Subject: Cooling fan for our 1U servers

Hello,

We build 1U servers and need a 40 mm square, four-wire axial cooling fan. The fans stand in a row across the chassis. Each must carry off about 100 W, with the air warming by no more than 15 K. The chassis is tightly packed, so we want at least 8 l/s in free air and 300 Pa with the outlet blocked. We will take 500,000 a year. This is a mid-priced product: cost matters, but a failed fan costs us a service visit.

Each bay is 40.5 x 40.5 mm and 28.5 mm deep, not counting the cable. The fan is held by M3 screws or rubber pins on a 32 mm square, through either face. Nothing that turns may stand proud of either face. Please keep each fan under 55 g. A technician must be able to change one with a screwdriver once the lid is open; the lid also covers the fans in use.

The supply is 12 V, and a running fan may take 15 W at most. Our header has four 0.64 mm square pins at 2.54 mm pitch, in the order 12 V, ground, tachometer, speed command. The command is a 25 kHz pulse-width signal, and we count two tachometer pulses a turn. Some other boards have the first two pins swapped, and a fan plugged into one of those must survive. So must a fan that is jammed.

The fans run day and night for five years, about 45,000 hours, in air of 5 to 40 °C. Moulded plastics must meet UL 94 V-0.

Regards,
Server hardware purchasing

## Design

**What 300 Pa asks of a 40 mm fan**

Carrying off 100 W at a 15 K rise takes 100 / (1.2 × 1,005 × 15) = 5.5 l/s through the chassis. The blocked pressure is the harder target, and it sets the speed. At 18,000 rpm a 36.2 mm impeller has a tip speed of 34 m/s. Then 300 Pa is 0.43 of the tip's dynamic pressure (½ × 1.2 × 34² = 700 Pa), which one row of blades can reach. At 12,000 rpm it would be 0.97, which I don't expect of one row.

Three loads follow:

- **Motor torque:** at most about 12 V / 1,885 rad/s = 6.4 mN·m per ampere. With the coil limited to 1.5 A, I design for 10 mN·m.
- **Air thrust:** an estimated 360 Pa over the 36.2 mm disc gives 0.4 N, toward the inlet.
- **Blade pull:** ρω²(r₂² − r₁²)/2 from the hub to the tip is about 0.5 MPa, which is small for a glass-filled plastic.

**Fitting a motor inside the airway**

| Choice | Taken | Alternative, and why it loses |
|---|---|---|
| Rotors | one, with fixed vanes behind it | Two turning in opposite senses: this motor takes 15.7 mm from board to cup top, so two take 31.4 mm in a 28.5 mm bay |
| Motor | magnet outside the coils, 9 mm bore radius | Magnet inside: in the same 22 mm can its radius falls to about 5.6 mm, and torque goes with radius squared, so 39% is left |
| Bearings | two ball bearings | Plain sleeve: cheaper, but it depends on keeping its oil for 45,000 h at 18,000 rpm |
| Blades | five, each spanning 67° | Seven of that span total 469°, so they overlap and need a mould slide under each |
| Frame | moulded plastic | Die-cast aluminium: about 1.6 times the mass for the same shape, against a 55 g limit |

The motor sets the hub at 24.6 mm. With a 37 mm bore, that leaves a ring of 600 mm², where 8 l/s moves at 13 m/s. The hub's top is conical, which opens the inlet.

**Air path and tip gap**

The tips run 0.4 to 0.5 mm from the bore, which is drafted. The mouth and outlet flare beyond it, so the gap is wider at the blades' leading and trailing edges. Seven vanes take out swirl and carry the motor base. Five and seven share no factor, so the blades don't all meet vanes at once. The blades clear the vanes by about 2 mm, and the hub clears the base by 1.3 mm.

**A motor that always starts the same way**

Four magnet poles give two electrical cycles a turn, so one Hall latch gives the two pulses directly. A four-tooth stator with one winding circuit needs only two terminals, but it has dead points. Each pole shoe is therefore shifted by 0.4 mm, so its air gap grows from 0.3 to 0.8 mm. By estimate, this parks the magnet about 5° past the dead point.

The stack is 18 sheets of 0.35 mm, 6.3 mm high. The sheets are thin because the flux alternates at 600 Hz. An estimated 28 µWb in a 2.8 × 6.3 mm tooth is 1.6 T. Four coils of 35 turns of 0.25 mm wire use about 4 m, or 1.4 Ω, and lose 1.4 W at 1 A.

The impeller's hub is pressed over a steel cup that closes the magnet's flux. Five 2.5 mm vents in the cup let air pass over the coils.

**Bearings for 45,000 hours**

The bearings are 2 × 5 × 2.5 mm, with a dynamic rating of 169 N. One turned tube holds both, their centres 13.5 mm apart. A spring round the shaft is compressed from 3.8 to 2.6 mm at about 1.3 N/mm, which gives 1.5 N. A clip and washer below the lower bearing return that force, so one spring preloads both bearings.

The lower bearing also takes the thrust, 1.9 N in all. With an axial factor of 2, the life that 90% reach is (169 / 3.8)³ × 10⁶ / (60 × 18,000) = 81,000 h. A 3 N preload would leave about 14,000 h.

**Surviving the wrong header and a jam**

The board is drawn bare; its circuit isn't in the model yet. A MOSFET in the 12 V line is to block a reversed supply. The two signal lines still offer a way round it, so each needs a series resistor. A sense resistor is to limit the coil to 1.5 A, and the driver is to cut out and retry if the rotor stays jammed. The leads run along one vane in a roofed groove that keeps them off the blades, then up one side behind a finger in each flange.

**Pieces at 500,000 a year**

| Piece | Material | Process, and what it asks |
|---|---|---|
| Frame | PBT-GF30 V0 | Injection moulded round the bearing tube, four slides; drafted bore and pockets |
| Impeller | PBT-GF30 V0 | Injection moulded between two plates; no overlapping blades; pegs heat-staked |
| Bearing tube | brass C360 | Turned and knurled; seats true to each other |
| Rotor cup | steel DC01 | Drawn, ironed, pierced, zinc plated; generous corner |
| Bush | brass C260 | Headed, drilled, reamed, riveted; ductile tail |
| Shaft | stainless 420 | Cut from wire, grooved, hardened, centreless ground |
| Laminations | M270-35A | Progressive die; four pips lock the sheets |
| Insulators | PA6 V0 | Injection moulded; the lower one round its pins |
| Terminal pins | brass C260 | Cut from wire, headed, tinned |
| Board | FR4, 0.8 mm | Etched, populated and reflowed |
| Spring, washer | stainless 304 | Coiled; pierced and blanked |
| Seal, labels | PET film | Die-cut |

Bought: the bearings, a DIN 6799 clip, a bonded neodymium ring magnet, winding wire, leads and a four-way crimp plug.

**Building from both ends**

1. Mould the frame round the tube and slip in the bearings with retaining compound.
2. Put the stack between its insulators, wind the coils, and solder on the board with its leads.
3. Glue the stator onto the tube and stake its two pegs from behind.
4. Rivet the bush into the cup, press in the shaft, press on and stake the impeller, and glue in the magnet. Balance the rotor and add the spring.
5. Put in the rotor. Turn the fan over, fit the washer, and slide the clip into its groove through a relief in the base.
6. Apply the seal and labels, and fit the plug.

**Check against the brief**

| Target | Verdict |
|---|---|
| Bay 40.5 × 40.5 × 28.5 mm | Met: 40 × 40.1 × 28 mm, over the rating label |
| M3 on a 32 mm square | Met for screws: 3.4 mm holes at their narrowest. Rubber pins must span the closed 28 mm columns; yours are still to be checked |
| Nothing turning proud | Met: nose 0.7 mm inside the inlet face, shaft end 1 mm inside the outlet face, or 0.4 mm when pushed fully down |
| Under 55 g | Met: 45 g |
| 8 l/s free, 300 Pa blocked | To be tested; estimates are 10.8 l/s and 360 Pa |
| 100 W at 15 K | To be tested in the chassis |
| 15 W at most | To be tested; rated 12 W, but the 1.5 A limit would let 18 W through, so the driver must hold a running fan to 1.25 A |
| Header and its order | Met: 2.54 mm pitch, for 0.64 mm pins, wired 12 V, ground, tachometer, speed command |
| Speed command, two pulses a turn | To be tested |
| Swapped pins, jammed rotor | To be tested |
| 45,000 h | To be tested; the fatigue figure doesn't cover the grease |
| Air of 5 to 40 °C | To be tested; the hottest board copper is estimated at 94 °C |
| V-0 plastics | Not shown yet: the four mouldings name V-0 grades, but the listings must cover the 0.57 mm slot liners; the plug's grade is still to be confirmed |
| Change with a screwdriver | Met: four fasteners and a plug |
| Mid price | Not costed |

**Trade-offs, and one open point**

- The light preload buys life but resists shocks less. A push of about 2.3 N toward the outlet moves the rotor 0.6 mm, and the impeller's staked heads then touch the stator. This is still to be solved: the rotor needs a stop that acts first, sized for the shocks you expect, which I have yet to ask about. More room there wouldn't do, as the shaft's end meets the rear seal after 0.75 mm.
- A fan on a swapped header should survive but won't run.
- The reverse-blocking MOSFET conducts both ways while it is on, so some switching energy returns to the host's rail.
- There is no finger guard; the server's lid has to serve.
- The bearings are bonded in, so a worn fan is replaced whole.

design.py (build123d, millimetres) builds the pieces and their assembly, and ends with product, the parts list, where each made piece names the folder of its shop programs. Its other words: bodies: what moves as one, the first standing still; joins: how the copies of a body hold; joints: a tree, each at 0 in the pose drawn; springs: their two ends; cables: drawn only; order: each copy with the way it comes from, and how far; show: about six seconds of the product at work; set: formed after fitting; part_of: the larger machine; in_place: wound, tied or threaded where it sits; yearly: how many are made in a year; spec: the ratings, loads, sizes and flows of such a product; tools: tool points with their payload.

FILE: design.py
"""Four-wire server fan, 40 x 40 x 28, 12 V 1 A."""
from math import cos, radians, sin, sqrt, tan

from build123d import *


# Frame
SIDE, HEIGHT, CORNER_R, FLANGE, RIM = 40, 28, 3.7, 4, 0.9
HOLE_PITCH, HOLE_D, SINK_D, SINK_DEPTH = 32, 3.4, 4.8, 0.5  # fan 40 pattern, for M3 screws
BOSS_R, BOSS_BLEND, SEAM, LAND_W = 2.7, 0.8, 0.1, 13  # the sides stand back from the flanges by the seam, but for the rating label's land
EJECTOR_AT, EJECTOR_D, EJECTOR_DEPTH = (13.6, 19), 1.2, 0.1
DRAFT, SHUT_OFF = 0.6, 3
BORE_R, THROAT_Z, MOUTH_R = 18.5, 12.5, 22.2
BELL = [(18.6, 22.5), (18.7, 24), (18.9, 25.3)]  # r, z of the arc from bore to inlet flare
DUCT_R, DUCT_FOOT_R = 21, 24
CHANNEL_X, CHANNEL_R, WINDOW_Z = 9, 19.7, 5.8
SLOT_X, SLOT_W = 12.3, 1.3
ARROW = [(-2, -0.5), (0.2, -0.5), (0.2, -1.2), (2, 0), (0.2, 1.2), (0.2, 0.5), (-2, 0.5)]
ARROWS, ARROW_HIGH = [(-9.4, 21.3, 0), (-9.8, 17, -90)], 0.25  # y, z, heading
VANES, VANE_AT, VANE_T, VANE_ROOT = 7, -31, 0.8, 0.3
VANE_ARC = [(2, 5), (12, 6.25), (24, 4.7)]
VANE_LEAN = [(0, 0), (4, 1.3), (8, 3.5), (THROAT_Z, 7)]  # z, lean against the swirl
BASE_FLAT_R, BASE_R, BASE_CONE_Z, BASE_TOP, BASE_WALL = 6.9, 12.3, 4, 8, 1.2
SEAT_R, SEAT_TOP = 5.7, 6.8  # the seat grips the bearing tube and carries the board
CLIP_ROOM_R, RELIEF_R, RELIEF_W, CLIP_START = 4.5, 5.9, 4.4, 2.7  # the clip and its fork go down the relief beside the shaft
LEAD_AT, VENT_AT, NOTCH_W, NOTCH_Z = 326, 172, 5.6, 4.4
GRIP_R, GRIP_Z, GRIP_W = 14, 3.2, 2  # a roofed groove on the back of one vane pinches the leads and keeps them from the blades
WELL_D, WELL_Z, PAD_W, PAD_TOP = 2.5, 2, 5.4, 3.4
SEAL_D, SEAL_T, SEAL_SEAT_R = 13.2, 0.25, 7.3

# Impeller
BLADES, BLADE_AT, BLADE_ROOT_R, TIP_R = 5, 56, 1.7, 18.1
NOSE_R, NOSE_Z, DIMPLE_D, DIMPLE_DEPTH, GATE_D = 2.1, 27.3, 3, 0.3, 1.2
HUB_R, HUB_FOOT, SHOULDER_Z, SHOULDER_R, HUB_WALL, HUB_DRAFT = 12.3, 9.3, 22.6, 2.5, 0.9, 0.8
# Angle behind the leading edge, height of the back at the nose and at the tip, depth at the tip
BLADE_ROWS = [(0, 27.1, 26.75, 0.6), (10, 27.15, 26.5, 0.95), (20, 27.15, 25.4, 1.1), (30, 27.1, 23.3, 1.3), (40, 26.6, 20.3, 1.5),
              (49, 24.8, 17, 1.6), (58, 20.7, 13.8, 1.55), (67, 15.5, 11, 0.9)]
BLADE_TAPER = 0.3  # deeper by this at the nose
WEB_T, WEB_FROM, WEB_DRAFT = 1, 3.2, 1.5  # a web closes the gap between each leading edge and the hub's cone
RIB_ARC, RIB_L, RIB_GRIP = 12, 2.8, 0.06  # five ribs centre the cup, so much tight on its diameter; cooling air passes between them
STUD_R, STUD_AT, STUD_BOSS_D = 5, -4, 2  # a peg under each web is staked inside the cup

# Rotor and bearings
CUP_D, CUP_H, CUP_T, CUP_CORNER, CUP_TOP = 22, 12, 1, 3, 22.5  # the wall carries the magnet's flux at 1.4 T
CUP_VENT_D, CUP_VENT_R = 2.5, 6.5  # the turning hub draws air over the coils and out through these
MAGNET_D, MAGNET_BORE, MAGNET_H = 19.95, 18, CUP_H - CUP_CORNER  # from the cup's rim to its corner; magnetised radially, remanence 0.65 T
BUSH_D, BUSH_H, NECK_D, RIVET_D, RIVET_H, BUSH_BORE, BUSH_SINK_D = 5, 2.5, 3.6, 4.4, 0.4, 1.97, 2.3  # the bore is reamed H7 and grips the h6 shaft
SHAFT_D, SHAFT_Z, SHAFT_CHAMFER, GROOVE_W = 1.99, 1, 0.2, 0.5
BEARING_BORE, BEARING_D, BEARING_W, INNER_RING_D, SHIELD_D, BALL_D, BALL_CIRCLE = 2, 5, 2.5, 2.7, 4.2, 0.8, 3.4  # MR52ZZ
CLIP_BORE, CLIP_D, CLIP_T = 1.5, 4, 0.4  # DIN 6799
WASHER_D, WASHER_BORE, WASHER_T = 3, 2.05, 0.3  # keeps the clip off the shield and the outer ring
TUBE_Z, TUBE_L, TUBE_D, TUBE_NECK_D, TUBE_BORE, TUBE_CHAMFER = 2.5, 16, 8, 6.6, 4.2, 0.2
RING_SEAT_D = BEARING_D + 0.005  # 5 H6: the rings slip in and keep their radial play
SPRING_D, SPRING_WIRE, SPRING_COILS, SPRING_FREE = 2.7, 0.3, 4, 3.8  # preloads both bearings with 1.5 N

# Stator
POLES, POLE_AT = 4, 82
SHEETS, SHEET_T, STACK_Z = 18, 0.35, 11.8
LOCK_D, LOCK_H, LOCK_R, LOCK_GRIP = 0.8, 0.2, 4.2, 0.01  # half-sheared pips, each pressed into the pit of the next sheet
POLE_R, POLE_SHIFT = 8.45, 0.4  # the shifted shoes park the magnet 5 degrees past its dead point, and fit the liners one way up only
STACK_BORE, YOKE_R, SHOE_R, TOOTH_W, MOUTH_W = 6.65, 4.75, 7.6, 2.8, 1.3
LINER, LINER_PLAY, LINER_DEPTH, GUARD_H, PLATE_R = 0.6, 0.03, 3, 1.7, 8.6
COIL_BUILD, COIL_WIRE, COIL_TURNS = 1.7, 0.25, 35  # seven layers of five; 1.4 ohms for all four
POST_R, POST_T, POST_W, PEG_AT, PIN_AT = 7.9, 1.5, 2, (13, 167), (-28, 112)  # angles from the first pole
PEG_D, PEG_HOLE, PEG_TAIL, STAKE_D, STAKE_H = 1.3, 1.5, 1.4, 2.1, 0.5
PIN_D, PIN_L, PIN_POINT, PIN_HEAD_D, PIN_HEAD_H, PIN_GRIP, SOCKET_Z = 0.6, 5, 0.1, 0.9, 0.3, 2, 8.8
BOARD_D, BOARD_BORE, BOARD_T, BOARD_Z, BOARD_HOLE = 21.6, 8.4, 0.8, SEAT_TOP, 0.8
LEAD_R, LEAD_STEP, TAB_R, TAB_W = 9.3, 13, 12, 5  # the tab lies in the base's vent

# Labels, leads and plug
LABEL_T, LABEL_R = 0.1, 0.8
RATING_SIZE, RATING_X, SERIAL_SIZE, SERIAL_Y, SERIAL_Z = (12.4, 26.8), 1.7, (6.4, 18), 0.6, 13.5
LEAD_D, LEAD_LAY = 1.1, 16
LEAD_PATH = [(9.7, -10.2, 4.7), (9.95, -12.8, 4.7), (10.1, -15.4, 4.6), (11.3, -17.6, 5), (11.8, -17.7, 11), (11.8, -17.7, 17), (11.8, -17.7, 23),
             (12.1, -17.6, 28), (16, -17, 34.5), (23, -17, 39.3), (37, -17, 40.5), (48, -13, 33), (53, -6, 15), (54, 3, 4.5), (54, 9, 3.6)]
PLUG_AT, PLUG_PITCH = (54, 16, 0), 2.54  # four-way fan plug for 0.64 square pins
PLUG_W, PLUG_L, PLUG_H, PLUG_KEY = 10.7, 12.8, 4.9, 0.9
CONTACT_W, CONTACT_L, CONTACT_H, CONTACT_Y = 1.9, 10.6, 3.6, 1.2

HALF, SLOPE, HUB_SLOPE, SHUT_SLOPE = SIDE / 2, tan(radians(DRAFT)), tan(radians(HUB_DRAFT)), tan(radians(SHUT_OFF))
CUP_RIM, RELIEF_AT = CUP_TOP - CUP_H, POLE_AT + PEG_AT[0]
STACK_H = SHEETS * SHEET_T
STACK_TOP, TUBE_TOP, BOARD_TOP = STACK_Z + STACK_H, TUBE_Z + TUBE_L, BOARD_Z + BOARD_T
CLIP_Z = TUBE_Z - WASHER_T - CLIP_T
SHAFT_L, GROOVE_Z = CUP_TOP + BUSH_H - SHAFT_Z, CLIP_Z - SHAFT_Z
SPRING_L = CUP_TOP - CUP_T - RIVET_H - TUBE_TOP
PIN_Z = SOCKET_Z + PIN_GRIP - PIN_L
LEAD_ANGLES = [LEAD_AT + LEAD_STEP * (1.5 - k) for k in range(4)]  # 12 V, ground, tachometer, PWM
CONTACT_X = [PLUG_PITCH * (1.5 - k) for k in range(4)]  # in the same order: a common fan header has the first two swapped
UP = (Align.CENTER, Align.CENTER, Align.MIN)
DOWN = (Align.CENTER, Align.CENTER, Align.MAX)


def polar(r, angle, z=0):
    return r * cos(radians(angle)), r * sin(radians(angle)), z


def bore_r(z):
    return BORE_R + (z - THROAT_Z) * (BELL[0][0] - BORE_R) / (BELL[0][1] - THROAT_Z)


def turned(*points):
    """A solid of revolution from its r, z outline."""
    with BuildPart() as body:
        with BuildSketch(Plane.XZ):
            Polygon(*points, align=None)
        revolve(axis=Axis.Z)
    return body.part


def peg(length, staked):
    """It hangs from z = 0: pointed as moulded, or melted over at that length."""
    r = PEG_D / 2 - length * SLOPE
    head = [(STAKE_D / 2, -length), (STAKE_D / 2 - 0.1, -length - 0.6 * STAKE_H), (STAKE_D / 4, -length - STAKE_H), (0, -length - STAKE_H)]
    point = [(r - 0.01, 0.4 - length - PEG_TAIL), (r - 0.3, -length - PEG_TAIL), (0, -length - PEG_TAIL)]
    return turned((0, 0), (PEG_D / 2, 0), (r, -length), *(head if staked else point))


def mouth():
    """The square opening of a flange, less the four screw bosses, drafted from z = 0."""
    with BuildPart() as room:
        with BuildSketch():
            Rectangle(SIDE - 2 * RIM, SIDE - 2 * RIM)
        extrude(amount=HEIGHT, taper=DRAFT)
        with GridLocations(HOLE_PITCH, HOLE_PITCH, 2, 2):
            Cone(BOSS_R, BOSS_R + HEIGHT * SLOPE, HEIGHT, align=UP, mode=Mode.SUBTRACT)
    return room.part


def vane_slabs(front, back):
    """A slab at each vane between two surfaces, each given as its offset from the vane's arc for a height and lean."""
    with BuildPart() as slab:
        for z, lean in VANE_LEAN:
            with BuildSketch(Plane.XY.offset(z)):
                with BuildLine():
                    a, b = (ThreePointArc(*[(x, y + side(z, lean)) for x, y in VANE_ARC]) for side in (front, back))
                    Line(a @ 0, b @ 0)
                    Line(a @ 1, b @ 1)
                make_face()
        loft()
    return [place * slab.part for place in PolarLocations(0, VANES, VANE_AT).local_locations]


def outlet():
    """The flared room between duct and motor base, in seven bays; the last vane carries the roof and cheek of the leads' groove."""
    def back(z, lean=0):
        return VANE_T / 2 + VANE_ROOT + z * SHUT_SLOPE
    groove = back(WINDOW_Z - LEAD_D) + GRIP_W
    with BuildPart() as grip:
        add(vane_slabs(lambda z, lean: 0, lambda z, lean: groove + VANE_T + (z - GRIP_Z) * SHUT_SLOPE)[-1])
        add(turned((GRIP_R, GRIP_Z), (HALF + 3, GRIP_Z), (HALF + 3, HEIGHT), (GRIP_R - HEIGHT * SHUT_SLOPE, HEIGHT)), mode=Mode.INTERSECT)
        add(split(vane_slabs(lambda z, lean: -VANE_T, lambda z, lean: groove + (WINDOW_Z - z) * SLOPE)[-1], Plane.XY.offset(WINDOW_Z), Keep.BOTTOM, Mode.PRIVATE), mode=Mode.SUBTRACT)
    with BuildPart() as room:
        add(turned((BASE_FLAT_R, 0), (MOUTH_R, 0), (BORE_R, THROAT_Z), (BASE_R, THROAT_Z), (BASE_R - 0.1, BASE_CONE_Z)))
        add(mouth(), mode=Mode.INTERSECT)
        add(vane_slabs(lambda z, lean: -VANE_T / 2 - lean, back), mode=Mode.SUBTRACT)
        add(grip.part, mode=Mode.SUBTRACT)
    return room.part


def inlet():
    """The flared mouth and the bore, which runs down over the backs of the vanes."""
    with BuildPart() as room:
        with BuildSketch(Plane.XZ):
            with BuildLine():
                Polyline(BELL[2], (MOUTH_R, HEIGHT), (0, HEIGHT), (0, BASE_TOP), (BASE_R, BASE_TOP), (BASE_R + BASE_TOP * SLOPE, 0), (bore_r(0), 0), BELL[0])
                ThreePointArc(*BELL)
            make_face()
        revolve(axis=Axis.Z)
        add(mirror(mouth(), Plane.XY.offset(HEIGHT / 2), mode=Mode.PRIVATE), mode=Mode.INTERSECT)
        bosses = room.faces().filter_by(GeomType.CONE).filter_by(lambda face: face.area < BOSS_R ** 2 * 2)
        fillet(bosses.edges().filter_by(GeomType.BSPLINE), BOSS_BLEND)
        add(vane_slabs(lambda z, lean: -VANE_T - lean, lambda z, lean: VANE_T / 2 - 0.92 * lean), mode=Mode.SUBTRACT)
        add(vane_slabs(lambda z, lean: z * HUB_SLOPE, lambda z, lean: GRIP_W + 3 * VANE_T)[-1], mode=Mode.SUBTRACT)  # spares the leads' groove
        add(turned((0, BASE_TOP), (bore_r(BASE_TOP), BASE_TOP), (bore_r(THROAT_Z + 1), THROAT_Z + 1), (0, THROAT_Z + 1)))
    return room.part


def pockets():
    """The hollows between flanges, corner columns and duct, with the two arrows standing in one."""
    with BuildPart() as side:
        with BuildSketch():
            Polygon((CORNER_R - HALF, -HALF), (HALF - CORNER_R, -HALF), (0, -CORNER_R), align=None)
        extrude(amount=HEIGHT)
        with BuildSketch(Plane.YZ):
            Polygon((SEAM - HALF, FLANGE), (0, FLANGE + HALF * SLOPE), (0, HEIGHT - FLANGE - HALF * SLOPE), (SEAM - HALF, HEIGHT - FLANGE), align=None)
        extrude(amount=HALF, both=True, mode=Mode.INTERSECT)
        add(turned((0, 0), (DUCT_FOOT_R, 0), (DUCT_R, THROAT_Z), (DUCT_R, HEIGHT), (0, HEIGHT)), mode=Mode.SUBTRACT)
    with BuildPart() as arrows:
        with BuildSketch(Plane.YZ):
            with Locations(*[Location((y, z), heading) for y, z, heading in ARROWS]):
                Polygon(*ARROW, align=None)
        extrude(amount=HALF - 2 * SEAM)
        Cylinder(DUCT_R + ARROW_HIGH, HEIGHT, align=UP, mode=Mode.INTERSECT)
    with BuildPart() as room:
        with BuildSketch(Plane.XY.offset(FLANGE)):
            Rectangle(SIDE + 1, SIDE + 1)
            RectangleRounded(SIDE - 2 * SEAM, SIDE - 2 * SEAM, CORNER_R, mode=Mode.SUBTRACT)
            with Locations((0, -HALF)):
                Rectangle(LAND_W, RIM, align=(Align.CENTER, Align.MIN), mode=Mode.SUBTRACT)
        extrude(amount=HEIGHT - 2 * FLANGE)
        with PolarLocations(0, 4):
            add(side.part)
        add(arrows.part, mode=Mode.SUBTRACT)
    return room.part


def channel():
    """The leads' way up the side: a notch behind a finger in each flange, a slot to lay them in, and a window from the outlet."""
    inner = -HALF + RIM
    with BuildPart() as room:
        with BuildSketch():
            Polygon((CHANNEL_X, inner), (SLOT_X, inner), (SLOT_X, -HALF), (SLOT_X + SLOT_W, -HALF),
                    (SLOT_X + SLOT_W, -CORNER_R - SLOT_X - SLOT_W), (CHANNEL_X, -CORNER_R - CHANNEL_X), align=None)
        extrude(amount=HEIGHT)
        add(turned((0, 0), (BORE_R, 0), (BORE_R, WINDOW_Z), (CHANNEL_R, WINDOW_Z), (CHANNEL_R, HEIGHT), (0, HEIGHT)), mode=Mode.SUBTRACT)
        with Locations((CHANNEL_X, -HALF, FLANGE)):
            Box(SLOT_X - CHANNEL_X, RIM, HEIGHT - 2 * FLANGE, align=Align.MIN)
    return room.part


def base_hollow():
    """The room under the board, with a notch for the leads, a vent, and a pad over each peg's well."""
    inside = BASE_R - BASE_WALL
    with BuildPart() as room:
        add(turned((0, SEAT_TOP), (SEAT_R, SEAT_TOP), (SEAT_R + 0.1, 1.6), (BASE_FLAT_R + 0.1, 1.6), (inside - 0.05, BASE_CONE_Z + 0.6), (inside, BASE_TOP), (0, BASE_TOP)))
        with Locations(*[Rot(Z=POLE_AT + a) for a in PEG_AT]):
            Box(BASE_R, PAD_W, PAD_TOP, align=(Align.MIN, Align.CENTER, Align.MIN), mode=Mode.SUBTRACT)
        with BuildSketch(Plane.XY.offset(BASE_TOP)):
            with Locations(*[Location(polar(inside, a), a) for a in (LEAD_AT, VENT_AT)]):
                Rectangle(3 * BASE_WALL, NOTCH_W)
        extrude(amount=NOTCH_Z - BASE_TOP, taper=2)
    return room.part


def screw_holes():
    end = HOLE_D / 2 + (HEIGHT / 2 - SINK_DEPTH) * SLOPE
    hole = turned((0, 0), (SINK_D / 2, 0), (end, SINK_DEPTH), (HOLE_D / 2, HEIGHT / 2), (end, HEIGHT - SINK_DEPTH), (SINK_D / 2, HEIGHT), (0, HEIGHT))
    return [place * hole for place in GridLocations(HOLE_PITCH, HOLE_PITCH, 2, 2).local_locations]


def ejector_marks():
    a, b = EJECTOR_AT
    places = [(i * x, j * y) for x, y in ((a, b), (b, a)) for i in (1, -1) for j in (1, -1)]
    with BuildPart() as marks:
        with Locations(*[(*xy, HEIGHT) for xy in places if xy != (a, -b)]):
            Cylinder(EJECTOR_D / 2, EJECTOR_DEPTH, align=DOWN)
    return marks.part


def rear_recesses():
    """The seal's seat, the room for the clip with its relief, and the two wells in which the pegs are staked."""
    with BuildPart() as room:
        Cylinder(SEAL_SEAT_R, SEAL_T, align=UP)
        with BuildSketch():
            Circle(CLIP_ROOM_R)
            with Locations(polar(RELIEF_R / 2, RELIEF_AT)):
                RectangleRounded(RELIEF_R, RELIEF_W, RELIEF_W / 2 - 0.2, RELIEF_AT)
        extrude(amount=TUBE_Z)
        with Locations(*[polar(POST_R, POLE_AT + a) for a in PEG_AT]):
            Cylinder(WELL_D / 2, WELL_Z, align=UP)
            Cylinder(PEG_HOLE / 2, PAD_TOP, align=UP)
    return room.part


def frame_block():
    with BuildPart() as block:
        with BuildSketch():
            RectangleRounded(SIDE, SIDE, CORNER_R)
        extrude(amount=HEIGHT)
    return block.part


def make_frame():
    with BuildPart() as frame:
        add(frame_block())
        for room in (outlet(), inlet(), pockets(), channel(), base_hollow(), screw_holes(), ejector_marks(), rear_recesses()):
            add(room, mode=Mode.SUBTRACT)
        Cylinder(TUBE_D / 2, SEAT_TOP, align=UP, mode=Mode.SUBTRACT)
    return frame.part


def under_blade(share, reach, beyond=0):
    """All that lies under a blade's back (share 0) or its face (share 1), down to the hub's foot, and so many degrees beyond its edges."""
    def curve(r):
        out, last = (r - NOSE_R) / (TIP_R - NOSE_R), BLADE_ROWS[-1][0]
        points = [polar(r, beyond * (1 - 2 * angle / last) - angle, nose + (tip - nose) * out - share * (depth + BLADE_TAPER * (1 - out)))
                  for angle, nose, tip, depth in BLADE_ROWS]
        return Edge.make_spline(points, parameters=[row[0] for row in BLADE_ROWS])
    surface = Face.make_surface_from_curves(curve(BLADE_ROOT_R), curve(reach))
    with BuildPart() as body:
        add(Solid.extrude(surface, (0, HEIGHT * tan(radians(WEB_DRAFT)), -HEIGHT)))
        split(bisect_by=Plane.XY.offset(HUB_FOOT))
    return body.part


def hub_body(wall=0):
    """The hub's outside, or with a wall the room in it, which takes the cup."""
    top = NOSE_Z - DIMPLE_DEPTH - 1.3 * wall
    shoulder = (HUB_R - wall - (SHOULDER_Z - HUB_FOOT) * HUB_SLOPE, SHOULDER_Z - 0.7 * wall)
    with BuildPart() as body:
        with BuildSketch(Plane.XZ) as outline:
            Polygon((0, HUB_FOOT), (HUB_R - wall, HUB_FOOT), shoulder, (NOSE_R, top), (0, top), align=None)
            fillet(outline.vertices().sort_by_distance((*shoulder, 0))[0], SHOULDER_R - wall)
        revolve(axis=Axis.Z)
    return body.part


def hub_hollow():
    """The room for the cup, cored out under each blade; the webs run down through it and stop the cup, and ribs on its wall grip it."""
    outside, crest, top = CUP_D / 2 + 0.1, (CUP_D - RIB_GRIP) / 2, CUP_TOP - CUP_CORNER
    with BuildPart() as pocket:
        add(under_blade(1.1, HUB_R))
        add(turned((WEB_FROM + 1, CUP_TOP - 3), (outside, CUP_TOP - 3), (outside - 0.2, NOSE_Z), (WEB_FROM + 1.2, NOSE_Z)), mode=Mode.INTERSECT)
    with BuildPart() as rib:
        with BuildSketch(Plane.XZ):
            Polygon((HUB_R, top - 4 * RIB_L), (crest, top - RIB_L), (crest, top), (crest - 0.4, NOSE_Z), (HUB_R, NOSE_Z), align=None)
        revolve(axis=Axis.Z, revolution_arc=RIB_ARC)
    with BuildPart() as room:
        add(hub_body(HUB_WALL))
        with PolarLocations(0, BLADES):
            add(pocket.part)
        with BuildSketch(Plane.XY.offset(NOSE_Z)):
            with PolarLocations(WEB_FROM, BLADES), Locations((0, -WEB_T)):
                Rectangle(HUB_R - WEB_FROM, WEB_T + 0.3, align=Align.MIN)
        extrude(amount=CUP_TOP - NOSE_Z, taper=HUB_DRAFT, mode=Mode.SUBTRACT)
        with Locations((0, 0, CUP_TOP)), PolarLocations(STUD_R, BLADES, STUD_AT):
            Cone(STUD_BOSS_D / 2, STUD_BOSS_D / 2 + 0.1, NOSE_Z - CUP_TOP, align=UP, mode=Mode.SUBTRACT)
        with PolarLocations(0, BLADES, STUD_AT - RIB_ARC / 2):
            add(rib.part, mode=Mode.SUBTRACT)
    return room.part


def impeller_pegs(staked):
    return [Pos(Z=CUP_TOP) * place * peg(CUP_T, staked) for place in PolarLocations(STUD_R, BLADES, STUD_AT).local_locations]

def make_impeller(staked=True):
    web_r = HUB_R + 0.05
    with BuildPart() as air:
        add(under_blade(1, TIP_R + 2, 0.5))
        add(turned((0, HUB_FOOT), (web_r, HUB_FOOT), (web_r + (HEIGHT - HUB_FOOT) * HUB_SLOPE, HEIGHT), (0, HEIGHT)), rotation=(0, 0, 180), mode=Mode.SUBTRACT)
    with BuildPart() as blade:
        add(under_blade(0, TIP_R + 1))
        Cylinder(TIP_R, HEIGHT, align=UP, mode=Mode.INTERSECT)
        add(air.part, mode=Mode.SUBTRACT)
    with BuildPart() as impeller:
        add(hub_body())
        with Locations((0, 0, NOSE_Z)):
            Cylinder(NOSE_R + 0.1, 2 * HUB_WALL, align=DOWN)
        with PolarLocations(0, BLADES):
            add(blade.part)
        add(hub_hollow(), mode=Mode.SUBTRACT)
        add(impeller_pegs(staked))
        with BuildSketch(Plane.XY.offset(NOSE_Z)):
            Circle(DIMPLE_D / 2)
            Circle(GATE_D / 2, mode=Mode.SUBTRACT)
        extrude(amount=-DIMPLE_DEPTH, mode=Mode.SUBTRACT)
    return impeller.part


def cup_body(wall=0, depth=CUP_H):
    with BuildPart() as body:
        with Locations((0, 0, -wall)):
            Cylinder(CUP_D / 2 - wall, depth - wall, align=DOWN)
        fillet(body.edges().sort_by(Axis.Z)[-1], CUP_CORNER - wall)
    return body.part


def cup_holes():
    """Diameter and place of the holes for the bush, the impeller's pegs and the cooling air."""
    pitch = 360 / BLADES
    return [(NECK_D, (0, 0, 0)), *[(d, polar(r, pitch * (k + turn))) for d, r, turn in ((PEG_HOLE, STUD_R, 0), (CUP_VENT_D, CUP_VENT_R, 0.5)) for k in range(BLADES)]]


def make_rotor_cup():
    with BuildPart() as cup:
        add(cup_body())
        add(cup_body(CUP_T), mode=Mode.SUBTRACT)
        for d, at in cup_holes():
            with Locations(at):
                Hole(d / 2, CUP_T)
    return cup.part


def ring(outside, bore, height):
    with BuildPart() as body:
        with BuildSketch():
            Circle(outside / 2)
            Circle(bore / 2, mode=Mode.SUBTRACT)
        extrude(amount=height)
    return body.part


def make_magnet():
    return ring(MAGNET_D, MAGNET_BORE, MAGNET_H)


def make_bush():
    """Its shoulder lies on the cup at z = 0; its tail is riveted over inside."""
    bore, sink, tail = BUSH_BORE / 2, BUSH_SINK_D / 2, -CUP_T - RIVET_H
    return turned((bore, BUSH_H), (BUSH_D / 2, BUSH_H), (BUSH_D / 2, 0), (NECK_D / 2, 0), (NECK_D / 2, -CUP_T),
                  (RIVET_D / 2, -CUP_T), (RIVET_D / 2, tail), (sink, tail), (bore, tail + sink - bore))


def make_shaft():
    with BuildPart() as shaft:
        Cylinder(SHAFT_D / 2, SHAFT_L, align=UP)
        chamfer(shaft.edges().filter_by(GeomType.CIRCLE), SHAFT_CHAMFER)
        with Locations((0, 0, GROOVE_Z)):
            add(ring(BEARING_D, CLIP_BORE, GROOVE_W), mode=Mode.SUBTRACT)
    return shaft.part


def make_bearing_tube():
    """Knurled where the base is moulded round it; the stack stands on its step."""
    step = STACK_Z - TUBE_Z
    with BuildPart() as tube:
        Cylinder(TUBE_D / 2, step, align=UP)
        Cylinder(TUBE_NECK_D / 2, TUBE_L, align=UP)
        Cylinder(TUBE_BORE / 2, TUBE_L, align=UP, mode=Mode.SUBTRACT)
        with Locations((0, 0, 0), (0, 0, TUBE_L - BEARING_W)):
            Cylinder(RING_SEAT_D / 2, BEARING_W, align=UP, mode=Mode.SUBTRACT)
        ends = tube.edges().filter_by(GeomType.CIRCLE).group_by(Axis.Z)
        chamfer([*ends[-1], ends[0].sort_by(SortBy.RADIUS)[0]], TUBE_CHAMFER)
    return tube.part


def make_inner_ring():
    with BuildPart() as inner:
        add(ring(INNER_RING_D, BEARING_BORE, BEARING_W))
        with Locations((0, 0, BEARING_W / 2)):
            Torus(BALL_CIRCLE / 2, BALL_D / 2 + 0.02, mode=Mode.SUBTRACT)
    return inner.part


def make_outer_ring():
    with BuildPart() as outer:
        add(ring(BEARING_D, SHIELD_D, BEARING_W))
        with Locations((0, 0, 0.3)):
            add(ring(SHIELD_D, INNER_RING_D + 0.1, BEARING_W - 0.6))
        with Locations((0, 0, BEARING_W / 2)):
            Torus(BALL_CIRCLE / 2, BALL_D / 2)  # balls and cage
    return outer.part


def make_spring():
    return ring(SPRING_D, SPRING_D - 2 * SPRING_WIRE, SPRING_L)


def make_washer():
    return ring(WASHER_D, WASHER_BORE, WASHER_T)


def make_clip():
    with BuildPart() as clip:
        add(ring(CLIP_D, CLIP_BORE, CLIP_T))
        Box(CLIP_D, 0.85 * CLIP_BORE, CLIP_T, align=(Align.MIN, Align.CENTER, Align.MIN), mode=Mode.SUBTRACT)
    return clip.part


def shoes(radius):
    """Four quarters of a circle, each shifted sideways."""
    with BuildSketch() as quarter:
        with Locations((0, POLE_SHIFT)):
            Circle(radius)
        Polygon((0, 0), (SIDE, -SIDE), (SIDE, SIDE), align=None, mode=Mode.INTERSECT)
    with BuildSketch() as sketch:
        with PolarLocations(0, POLES):
            add(quarter.sketch)
    return sketch.sketch


def slots(inset=0):
    """The stator's four winding slots and their mouths, inside a lining of that thickness."""
    with BuildSketch() as sketch:
        add(shoes(SHOE_R - inset))
        Circle(YOKE_R + inset, mode=Mode.SUBTRACT)
        with PolarLocations(SHOE_R, POLES):
            Rectangle(2 * SHOE_R, TOOTH_W + 2 * inset, mode=Mode.SUBTRACT)
        fillet(sketch.vertices().filter_by(lambda v: min(abs(v.X), abs(v.Y)) < TOOTH_W), max(0.3 - inset, 0.1))
        with PolarLocations(SHOE_R, POLES, 180 / POLES):
            Rectangle(3, MOUTH_W)
    return sketch.sketch


def make_lamination():
    with BuildPart() as sheet:
        with BuildSketch():
            add(shoes(POLE_R))
            add(slots(), mode=Mode.SUBTRACT)
            Circle(STACK_BORE / 2, mode=Mode.SUBTRACT)
        extrude(amount=SHEET_T)
        with PolarLocations(LOCK_R, POLES):
            Cylinder((LOCK_D + LOCK_GRIP) / 2, SHEET_T + LOCK_H, align=UP)
            Cylinder(LOCK_D / 2, LOCK_H, align=UP, mode=Mode.SUBTRACT)
    return sheet.part


def make_upper_insulator():
    """A plate on the stack at z = 0, liners down the slots, and a collar and four guards that keep the coils."""
    with BuildPart() as insulator:
        with BuildSketch():
            Circle(PLATE_R)
            Circle(YOKE_R - 0.05, mode=Mode.SUBTRACT)
        extrude(amount=LINER)
        with BuildSketch():
            add(shoes(SHOE_R + 0.1))
            add(shoes(SHOE_R - LINER), mode=Mode.SUBTRACT)
            Circle(YOKE_R + LINER)
            Circle(YOKE_R - 0.05, mode=Mode.SUBTRACT)
        extrude(amount=LINER + GUARD_H)
        extrude(slots(LINER_PLAY), amount=LINER_DEPTH, dir=(0, 0, -1))
        extrude(slots(LINER), amount=STACK_H, both=True, mode=Mode.SUBTRACT)
    return insulator.part


def make_lower_insulator(staked=True):
    """Its mirror image, with two pins moulded into it, and two posts whose pegs pass the board and are staked in the base."""
    with BuildPart() as insulator:
        add(mirror(make_upper_insulator(), Plane.XY, mode=Mode.PRIVATE))
        for angles, end in ((PEG_AT, BOARD_TOP), (PIN_AT, SOCKET_Z)):
            with BuildSketch(Plane.XY.offset(-LINER)):
                with Locations(*[Location(polar(POST_R, a), a) for a in angles]):
                    Rectangle(POST_T, POST_W)
            extrude(amount=end - STACK_Z + LINER, taper=DRAFT)
        Cylinder(PLATE_R, HEIGHT, mode=Mode.INTERSECT)
        add(terminal_pins(), mode=Mode.SUBTRACT)
        with Locations(*[polar(POST_R, a, BOARD_TOP - STACK_Z) for a in PEG_AT]):
            add(peg(BOARD_TOP - WELL_Z, staked))
    return insulator.part


def make_coil():
    """Round the tooth that lies along x, the stack's middle at z = 0. Neighbours are wound in opposite senses."""
    width, height = TOOTH_W + 2 * LINER, STACK_H + 2 * LINER
    with BuildPart() as coil:
        with BuildSketch(Plane.YZ):
            RectangleRounded(width + 2 * COIL_BUILD, height + 2 * COIL_BUILD, COIL_BUILD)
            Rectangle(width, height, mode=Mode.SUBTRACT)
        extrude(amount=SHOE_R)
        with BuildSketch():
            add(shoes(SHOE_R - LINER - LINER_PLAY))
            Circle(YOKE_R + LINER + LINER_PLAY, mode=Mode.SUBTRACT)
        extrude(amount=height, both=True, mode=Mode.INTERSECT)
    return coil.part


def make_pin():
    with BuildPart() as pin:
        Cylinder(PIN_D / 2, PIN_L, align=UP)
        chamfer(pin.edges().sort_by(Axis.Z)[0], PIN_POINT)
        with Locations((0, 0, PIN_L)):
            Cylinder(PIN_HEAD_D / 2, PIN_HEAD_H, align=DOWN)
    return pin.part


def terminal_pins():
    """Both pins, as they stand in the lower insulator."""
    return [Pos(polar(POST_R, a, PIN_Z - STACK_Z)) * make_pin() for a in PIN_AT]


def make_board():
    with BuildPart() as board:
        with BuildSketch() as outline:
            Circle(BOARD_D / 2)
            with Locations(Rot(Z=VENT_AT)):
                RectangleRounded(TAB_R, TAB_W, 0.5, align=(Align.MIN, Align.CENTER))
            fillet(outline.vertices().filter_by(lambda v: abs(Vector(v).length - BOARD_D / 2) < 0.01 and v.X < 0), 0.5)
            Circle(BOARD_BORE / 2, mode=Mode.SUBTRACT)
            with Locations(*[polar(POST_R, POLE_AT + a) for a in PEG_AT]):
                Circle(PEG_HOLE / 2, mode=Mode.SUBTRACT)
            with Locations(*[polar(POST_R, POLE_AT + a) for a in PIN_AT], *[polar(LEAD_R, a) for a in LEAD_ANGLES]):
                Circle(BOARD_HOLE / 2, mode=Mode.SUBTRACT)
        extrude(amount=BOARD_T)
    return board.part


def make_rear_seal():
    with BuildPart() as seal:
        Cylinder(SEAL_D / 2, SEAL_T, align=UP)
    return seal.part


def label(size):
    with BuildPart() as film:
        with BuildSketch():
            RectangleRounded(*size, LABEL_R)
        extrude(amount=LABEL_T)
    return film.part


def make_rating_label():
    return label(RATING_SIZE)


def make_serial_label():
    return label(SERIAL_SIZE)


def make_plug_housing():
    """The leads enter at y = 0, the header's pins at the other end."""
    along = (Align.CENTER, Align.MIN, Align.MIN)
    with BuildPart() as housing:
        with Locations((0, 0, PLUG_KEY)):
            Box(PLUG_W, PLUG_L, PLUG_H, align=along)
        with Locations((2 * PLUG_PITCH - 0.3, 0, 0), (0.3 - PLUG_PITCH, 0, 0)):
            Box(0.8, PLUG_L, PLUG_KEY, align=along)  # polarising ribs
        with BuildSketch(Plane.YZ.offset(PLUG_PITCH / 2)):
            Polygon((PLUG_L - 3, PLUG_KEY), (PLUG_L - 2, 0.1), (PLUG_L, PLUG_KEY), align=None)  # locking ramp
        extrude(amount=PLUG_PITCH, both=True)
        floor = PLUG_KEY + (PLUG_H - CONTACT_H) / 2
        for y, z, size in ((0, floor, (CONTACT_W, CONTACT_Y + CONTACT_L, CONTACT_H)), (PLUG_L - 2, floor, (1, 2, 1)),
                           (PLUG_L - 4, floor + CONTACT_H, (1, 1.2, 1)), (PLUG_L - 3, PLUG_KEY + PLUG_H - 0.3, (1, 3, 1))):
            with Locations(*[(x, y, z) for x in CONTACT_X]):
                Box(*size, align=along, mode=Mode.SUBTRACT)
    return housing.part


def make_plug_contact():
    with BuildPart() as contact:
        with BuildSketch(Plane.YZ):
            Polygon((0, CONTACT_H), (0, 2), (4, 2), (4, CONTACT_H - 0.3), (CONTACT_L - 0.3, CONTACT_H - 0.3), (CONTACT_L - 0.3, 1.4), (6, 0.8), (6, 0.5), (CONTACT_L, 1.1), (CONTACT_L, CONTACT_H), align=None)
        extrude(amount=CONTACT_W / 2, both=True)  # crimp barrel and leaf
    return contact.part


CONTACTS = [Vector(PLUG_AT) + (x, CONTACT_Y, PLUG_KEY + (PLUG_H - CONTACT_H) / 2) for x in CONTACT_X]


def through(points):
    points = [Vector(p) for p in points]
    ways = [(points[min(k + 1, len(points) - 1)] - points[max(k - 1, 0)]).normalized() for k in range(len(points))]
    return [["frame", list(p), list(way)] for p, way in zip(points, ways)]


def lead(k):
    """From its hole in the board through the base's notch, two by two along the groove, twisted up the channel, and down to its contact."""
    path, angle = Spline(*LEAD_PATH), LEAD_ANGLES[k]
    points = [polar(LEAD_R, angle, BOARD_TOP), polar(LEAD_R, angle, BOARD_Z - 0.7), polar(BASE_R - BASE_WALL, (angle + LEAD_AT) / 2, NOTCH_Z + LEAD_D * (0.6 + k % 2))]
    steps, out = round(6 * path.length / LEAD_LAY), Vector(1, 0, 0).rotate(Axis.Y, (45, -45, 135, -135)[k])
    for n in range(steps + 1):
        way = path % (n / steps)
        out = (out - way * out.dot(way)).normalized().rotate(Axis((0, 0, 0), way), 60 * (n > 2))
        points.append(path @ (n / steps) + out * LEAD_D / sqrt(2))
    end = CONTACTS[k] + (0, 0, CONTACT_H - 0.8)
    return through([*points, end - (0, 3, 0), end])


def winding():
    """The wire's ends and crossovers: pin, four coils in series, pin."""
    z, r = STACK_Z - LINER - COIL_BUILD + 0.1, (YOKE_R + SHOE_R) / 2
    coils = [POLE_AT - 360 / POLES * k for k in range(POLES)]
    ends = [[polar(POST_R, POLE_AT + a, SOCKET_Z - 0.4), polar(r, coil, z)] for a, coil in zip(PIN_AT, (coils[0], coils[-1]))]
    return ends + [[polar(r, a - turn, z) for turn in (15, 45, 75)] for a in coils[:-1]]


if __name__ == "__main__":
    stator = Rot(Z=POLE_AT)
    bearings = [Pos(Z=TUBE_Z), Pos(Z=TUBE_TOP - BEARING_W)]
    lamination, coil, contact = make_lamination(), make_coil(), make_plug_contact()
    assembly = Compound(children=[
        make_frame(),  # Frame-1
        Pos(Z=TUBE_Z) * make_bearing_tube(),  # Bearing tube-1
        *[place * make_outer_ring() for place in bearings],  # Bearing outer ring
        *[place * make_inner_ring() for place in bearings],  # Bearing inner ring
        *[stator * Pos(Z=STACK_Z + k * SHEET_T) * lamination for k in range(SHEETS)],  # Lamination
        stator * Pos(Z=STACK_TOP) * make_upper_insulator(),  # Upper insulator-1
        stator * Pos(Z=STACK_Z) * make_lower_insulator(),  # Lower insulator-1
        *[stator * Rot(Z=360 / POLES * k) * Pos(Z=STACK_Z + STACK_H / 2) * coil for k in range(POLES)],  # Coil
        *[stator * Pos(Z=STACK_Z) * pin for pin in terminal_pins()],  # Terminal pin
        Pos(Z=BOARD_Z) * make_board(),  # Board-1
        Rot(Z=BLADE_AT) * make_impeller(),  # Impeller-1
        Pos(Z=CUP_TOP) * Rot(Z=BLADE_AT + STUD_AT) * make_rotor_cup(),  # Rotor cup-1
        Pos(Z=CUP_RIM) * make_magnet(),  # Magnet-1
        Pos(Z=CUP_TOP) * make_bush(),  # Bush-1
        Pos(Z=SHAFT_Z) * make_shaft(),  # Shaft-1
        Pos(Z=TUBE_TOP) * make_spring(),  # Spring-1
        Pos(Z=TUBE_Z - WASHER_T) * make_washer(),  # Washer-1
        Pos(Z=CLIP_Z) * Rot(Z=RELIEF_AT + 180) * make_clip(),  # Clip-1
        make_rear_seal(),  # Rear seal-1
        Pos(RATING_X, -HALF, HEIGHT / 2) * Rot(X=90) * make_rating_label(),  # Rating label-1
        Pos(HALF - SEAM, SERIAL_Y, SERIAL_Z) * Rot(Z=90) * Rot(X=90) * make_serial_label(),  # Serial label-1
        Pos(PLUG_AT) * make_plug_housing(),  # Plug housing-1
        *[Pos(at) * contact for at in CONTACTS],  # Plug contact
    ])

BEARING = "ball bearing MR52ZZ 2 x 5 x 2.5"
PLUG = "crimp plug, 4 ways, 2.54 mm pitch, 3 A"
LAMINATIONS = [f"Lamination-{k + 1}" for k in range(SHEETS)]
COILS = [f"Coil-{k + 1}" for k in range(POLES)]
ABOVE, BELOW = [0, 0, 1], [0, 0, -1]

product = {
    "name": "Server fan 40 x 40 x 28, 12 V 1 A, four-wire",
    "yearly": 500000,
    "pieces": {
        "Frame": {"folder": "frame", "material": "PBT-GF30 V0", "finish": "black plastic"},
        "Impeller": {"folder": "impeller", "material": "PBT-GF30 V0", "finish": "black plastic", "set": True},
        "Bearing tube": {"folder": "bearing_tube", "material": "brass C360", "finish": "brass"},
        "Rotor cup": {"folder": "rotor_cup", "material": "steel DC01", "finish": "zinc steel"},
        "Bush": {"folder": "bush", "material": "brass C260", "finish": "brass", "set": True},
        "Shaft": {"folder": "shaft", "material": "stainless steel 420", "finish": "stainless steel"},
        "Spring": {"folder": "spring", "material": "stainless steel 304", "finish": "stainless steel"},
        "Washer": {"folder": "washer", "material": "stainless steel 304", "finish": "stainless steel"},
        "Lamination": {"folder": "lamination", "material": "electrical steel M270-35A", "finish": "steel"},  # with the strip's insulating coat on both faces
        "Upper insulator": {"folder": "upper_insulator", "material": "PA6 V0", "finish": "black plastic"},
        "Lower insulator": {"folder": "lower_insulator", "material": "PA6 V0", "finish": "black plastic", "set": True},
        "Terminal pin": {"folder": "terminal_pin", "material": "brass C260", "finish": "tin"},
        "Board": {"folder": "board", "material": "FR4", "finish": "green plastic"},
        "Rear seal": {"folder": "rear_seal", "material": "PET", "finish": "black plastic"},
        "Rating label": {"folder": "rating_label", "material": "PET", "finish": "white plastic"},
        "Serial label": {"folder": "serial_label", "material": "PET", "finish": "white plastic"},
        "Bearing outer ring": {"bought": BEARING, "material": "bearing steel 100Cr6", "finish": "steel", "grams": 0.14},
        "Bearing inner ring": {"bought": BEARING, "material": "bearing steel 100Cr6", "finish": "steel", "grams": 0.06},
        "Clip": {"bought": "DIN6799 1.5"},
        "Magnet": {"bought": f"bonded neodymium ring magnet {MAGNET_D} x {MAGNET_BORE} x {MAGNET_H}, four poles", "material": "bonded neodymium", "finish": "dark grey paint", "grams": 3.2},
        "Coil": {"bought": f"enamelled copper winding wire {COIL_WIRE}, class F, {COIL_TURNS} turns", "material": "copper", "finish": "copper", "grams": 0.44},
        "Plug housing": {"bought": PLUG, "material": "nylon", "finish": "white plastic", "grams": 0.4},
        "Plug contact": {"bought": PLUG, "material": "phosphor bronze", "finish": "tin", "grams": 0.08},
    },
    "bodies": {"frame": ["Frame-1"],
               "rotor": ["Impeller-1", "Rotor cup-1", "Magnet-1", "Bush-1", "Shaft-1", "Spring-1", "Washer-1", "Clip-1", "Bearing inner ring-1", "Bearing inner ring-2"]},
    "joins": [["Frame-1", "Bearing tube-1", "overmould"],
              *[[f"Bearing outer ring-{k}", "Bearing tube-1", "glue"] for k in (1, 2)],  # retaining compound, cured under the preload
              *[[lower, upper, "press"] for lower, upper in zip(LAMINATIONS, LAMINATIONS[1:])],
              *[[sheet, "Bearing tube-1", "glue"] for sheet in LAMINATIONS],  # as one stack
              *[[coil, f"{end} insulator-1", "tie"] for coil in COILS for end in ("Upper", "Lower")],
              *[[f"Terminal pin-{k}", other, how] for k in (1, 2) for other, how in (("Lower insulator-1", "overmould"), ("Board-1", "solder"))],
              ["Lower insulator-1", "Frame-1", "stake"],
              ["Bush-1", "Rotor cup-1", "stake"], ["Shaft-1", "Bush-1", "press"], ["Clip-1", "Shaft-1", "snap"],
              ["Magnet-1", "Rotor cup-1", "glue"], ["Impeller-1", "Rotor cup-1", "press"],
              ["Impeller-1", "Rotor cup-1", "stake"],  # then balanced with putty in the hub's rim and the cup's corner, which isn't drawn
              *[[film, "Frame-1", "glue"] for film in ("Rear seal-1", "Rating label-1", "Serial label-1")]],
    "joints": [{"name": "spin", "type": "hinge", "on": "frame", "moves": "rotor", "at": [0, 0, TUBE_TOP], "axis": ABOVE}],
    "springs": [{"copy": "Spring-1", "from": ["rotor", [0, 0, TUBE_TOP]], "to": ["rotor", [0, 0, TUBE_TOP + SPRING_L]]}],
    "cables": [*[{"d": LEAD_D, "finish": f"{colour} plastic", "through": lead(k)} for k, colour in enumerate(("red", "black", "yellow", "blue"))],
               *[{"d": COIL_WIRE, "finish": "copper", "through": through(points)} for points in winding()]],

    "order": [
        {"put": ["Bearing tube-1"]},
        {"put": ["Frame-1"], "from": BELOW, "travel": 30},  # moulded round the tube
        {"put": ["Bearing outer ring-1", "Bearing inner ring-1"], "from": BELOW, "travel": 10},
        {"put": ["Bearing outer ring-2", "Bearing inner ring-2"], "from": ABOVE, "travel": 15},
        {"group": "stack", "steps": [{"put": [sheet], "from": ABOVE, "travel": 2} for sheet in LAMINATIONS]},  # in the blanking die
        {"group": "stator", "steps": [
            {"put": ["Terminal pin-1", "Terminal pin-2"]},
            {"put": ["Lower insulator-1"], "from": ABOVE, "travel": 12},  # moulded round the pins
            {"put": ["@stack"], "from": ABOVE, "travel": 8},
            {"put": ["Upper insulator-1"], "from": ABOVE, "travel": 8},
            *[{"put": [coil], "in_place": "wound"} for coil in COILS],
            {"put": ["Board-1"], "from": BELOW, "travel": 10}]},  # with its leads already soldered in
        {"put": ["@stator"], "from": ABOVE, "travel": 30},
        {"group": "rotor", "steps": [
            {"put": ["Rotor cup-1"]},
            {"put": ["Bush-1"], "from": ABOVE, "travel": 5},
            {"put": ["Shaft-1"], "from": BELOW, "travel": 20},
            {"put": ["Impeller-1"], "from": ABOVE, "travel": 18},
            {"put": ["Magnet-1"], "from": BELOW, "travel": 22},
            {"put": ["Spring-1"], "from": BELOW, "travel": 22}]},
        {"put": ["@rotor"], "from": ABOVE, "travel": 30},  # from here on the fan lies on its inlet
        {"put": ["Washer-1"], "from": BELOW, "travel": 6},
        {"put": ["Clip-1"], "path": [list(polar(CLIP_START, RELIEF_AT)), [0, 0, -6]]},
        {"put": ["Rear seal-1"], "from": BELOW, "travel": 5},
        {"put": ["Rating label-1"], "from": [0, -1, 0], "travel": 5},
        {"put": ["Serial label-1"], "from": [1, 0, 0], "travel": 5},
        {"put": ["Plug housing-1", *[f"Plug contact-{k + 1}" for k in range(4)]], "from": ABOVE, "travel": 10}],  # each is crimped on its lead and pushed in
    "show": [{"move": {"spin": 360}, "seconds": 2}, {"move": {"spin": 2520}, "seconds": 4, "steady": True}],
    "part_of": "1U server",
    "spec": {"size": [SIDE, SIDE, HEIGHT], "grams": 45, "volts": 12, "watts": 12,  # the size is the fan's, without leads and plug
             "mates": [["Frame-1", "fan 40"]],
             "swap": {"pull": ABOVE, "grip": "Frame-1", "tools": True},
             "air": {"in": ABOVE, "watts": 100, "rise": 15}},
}
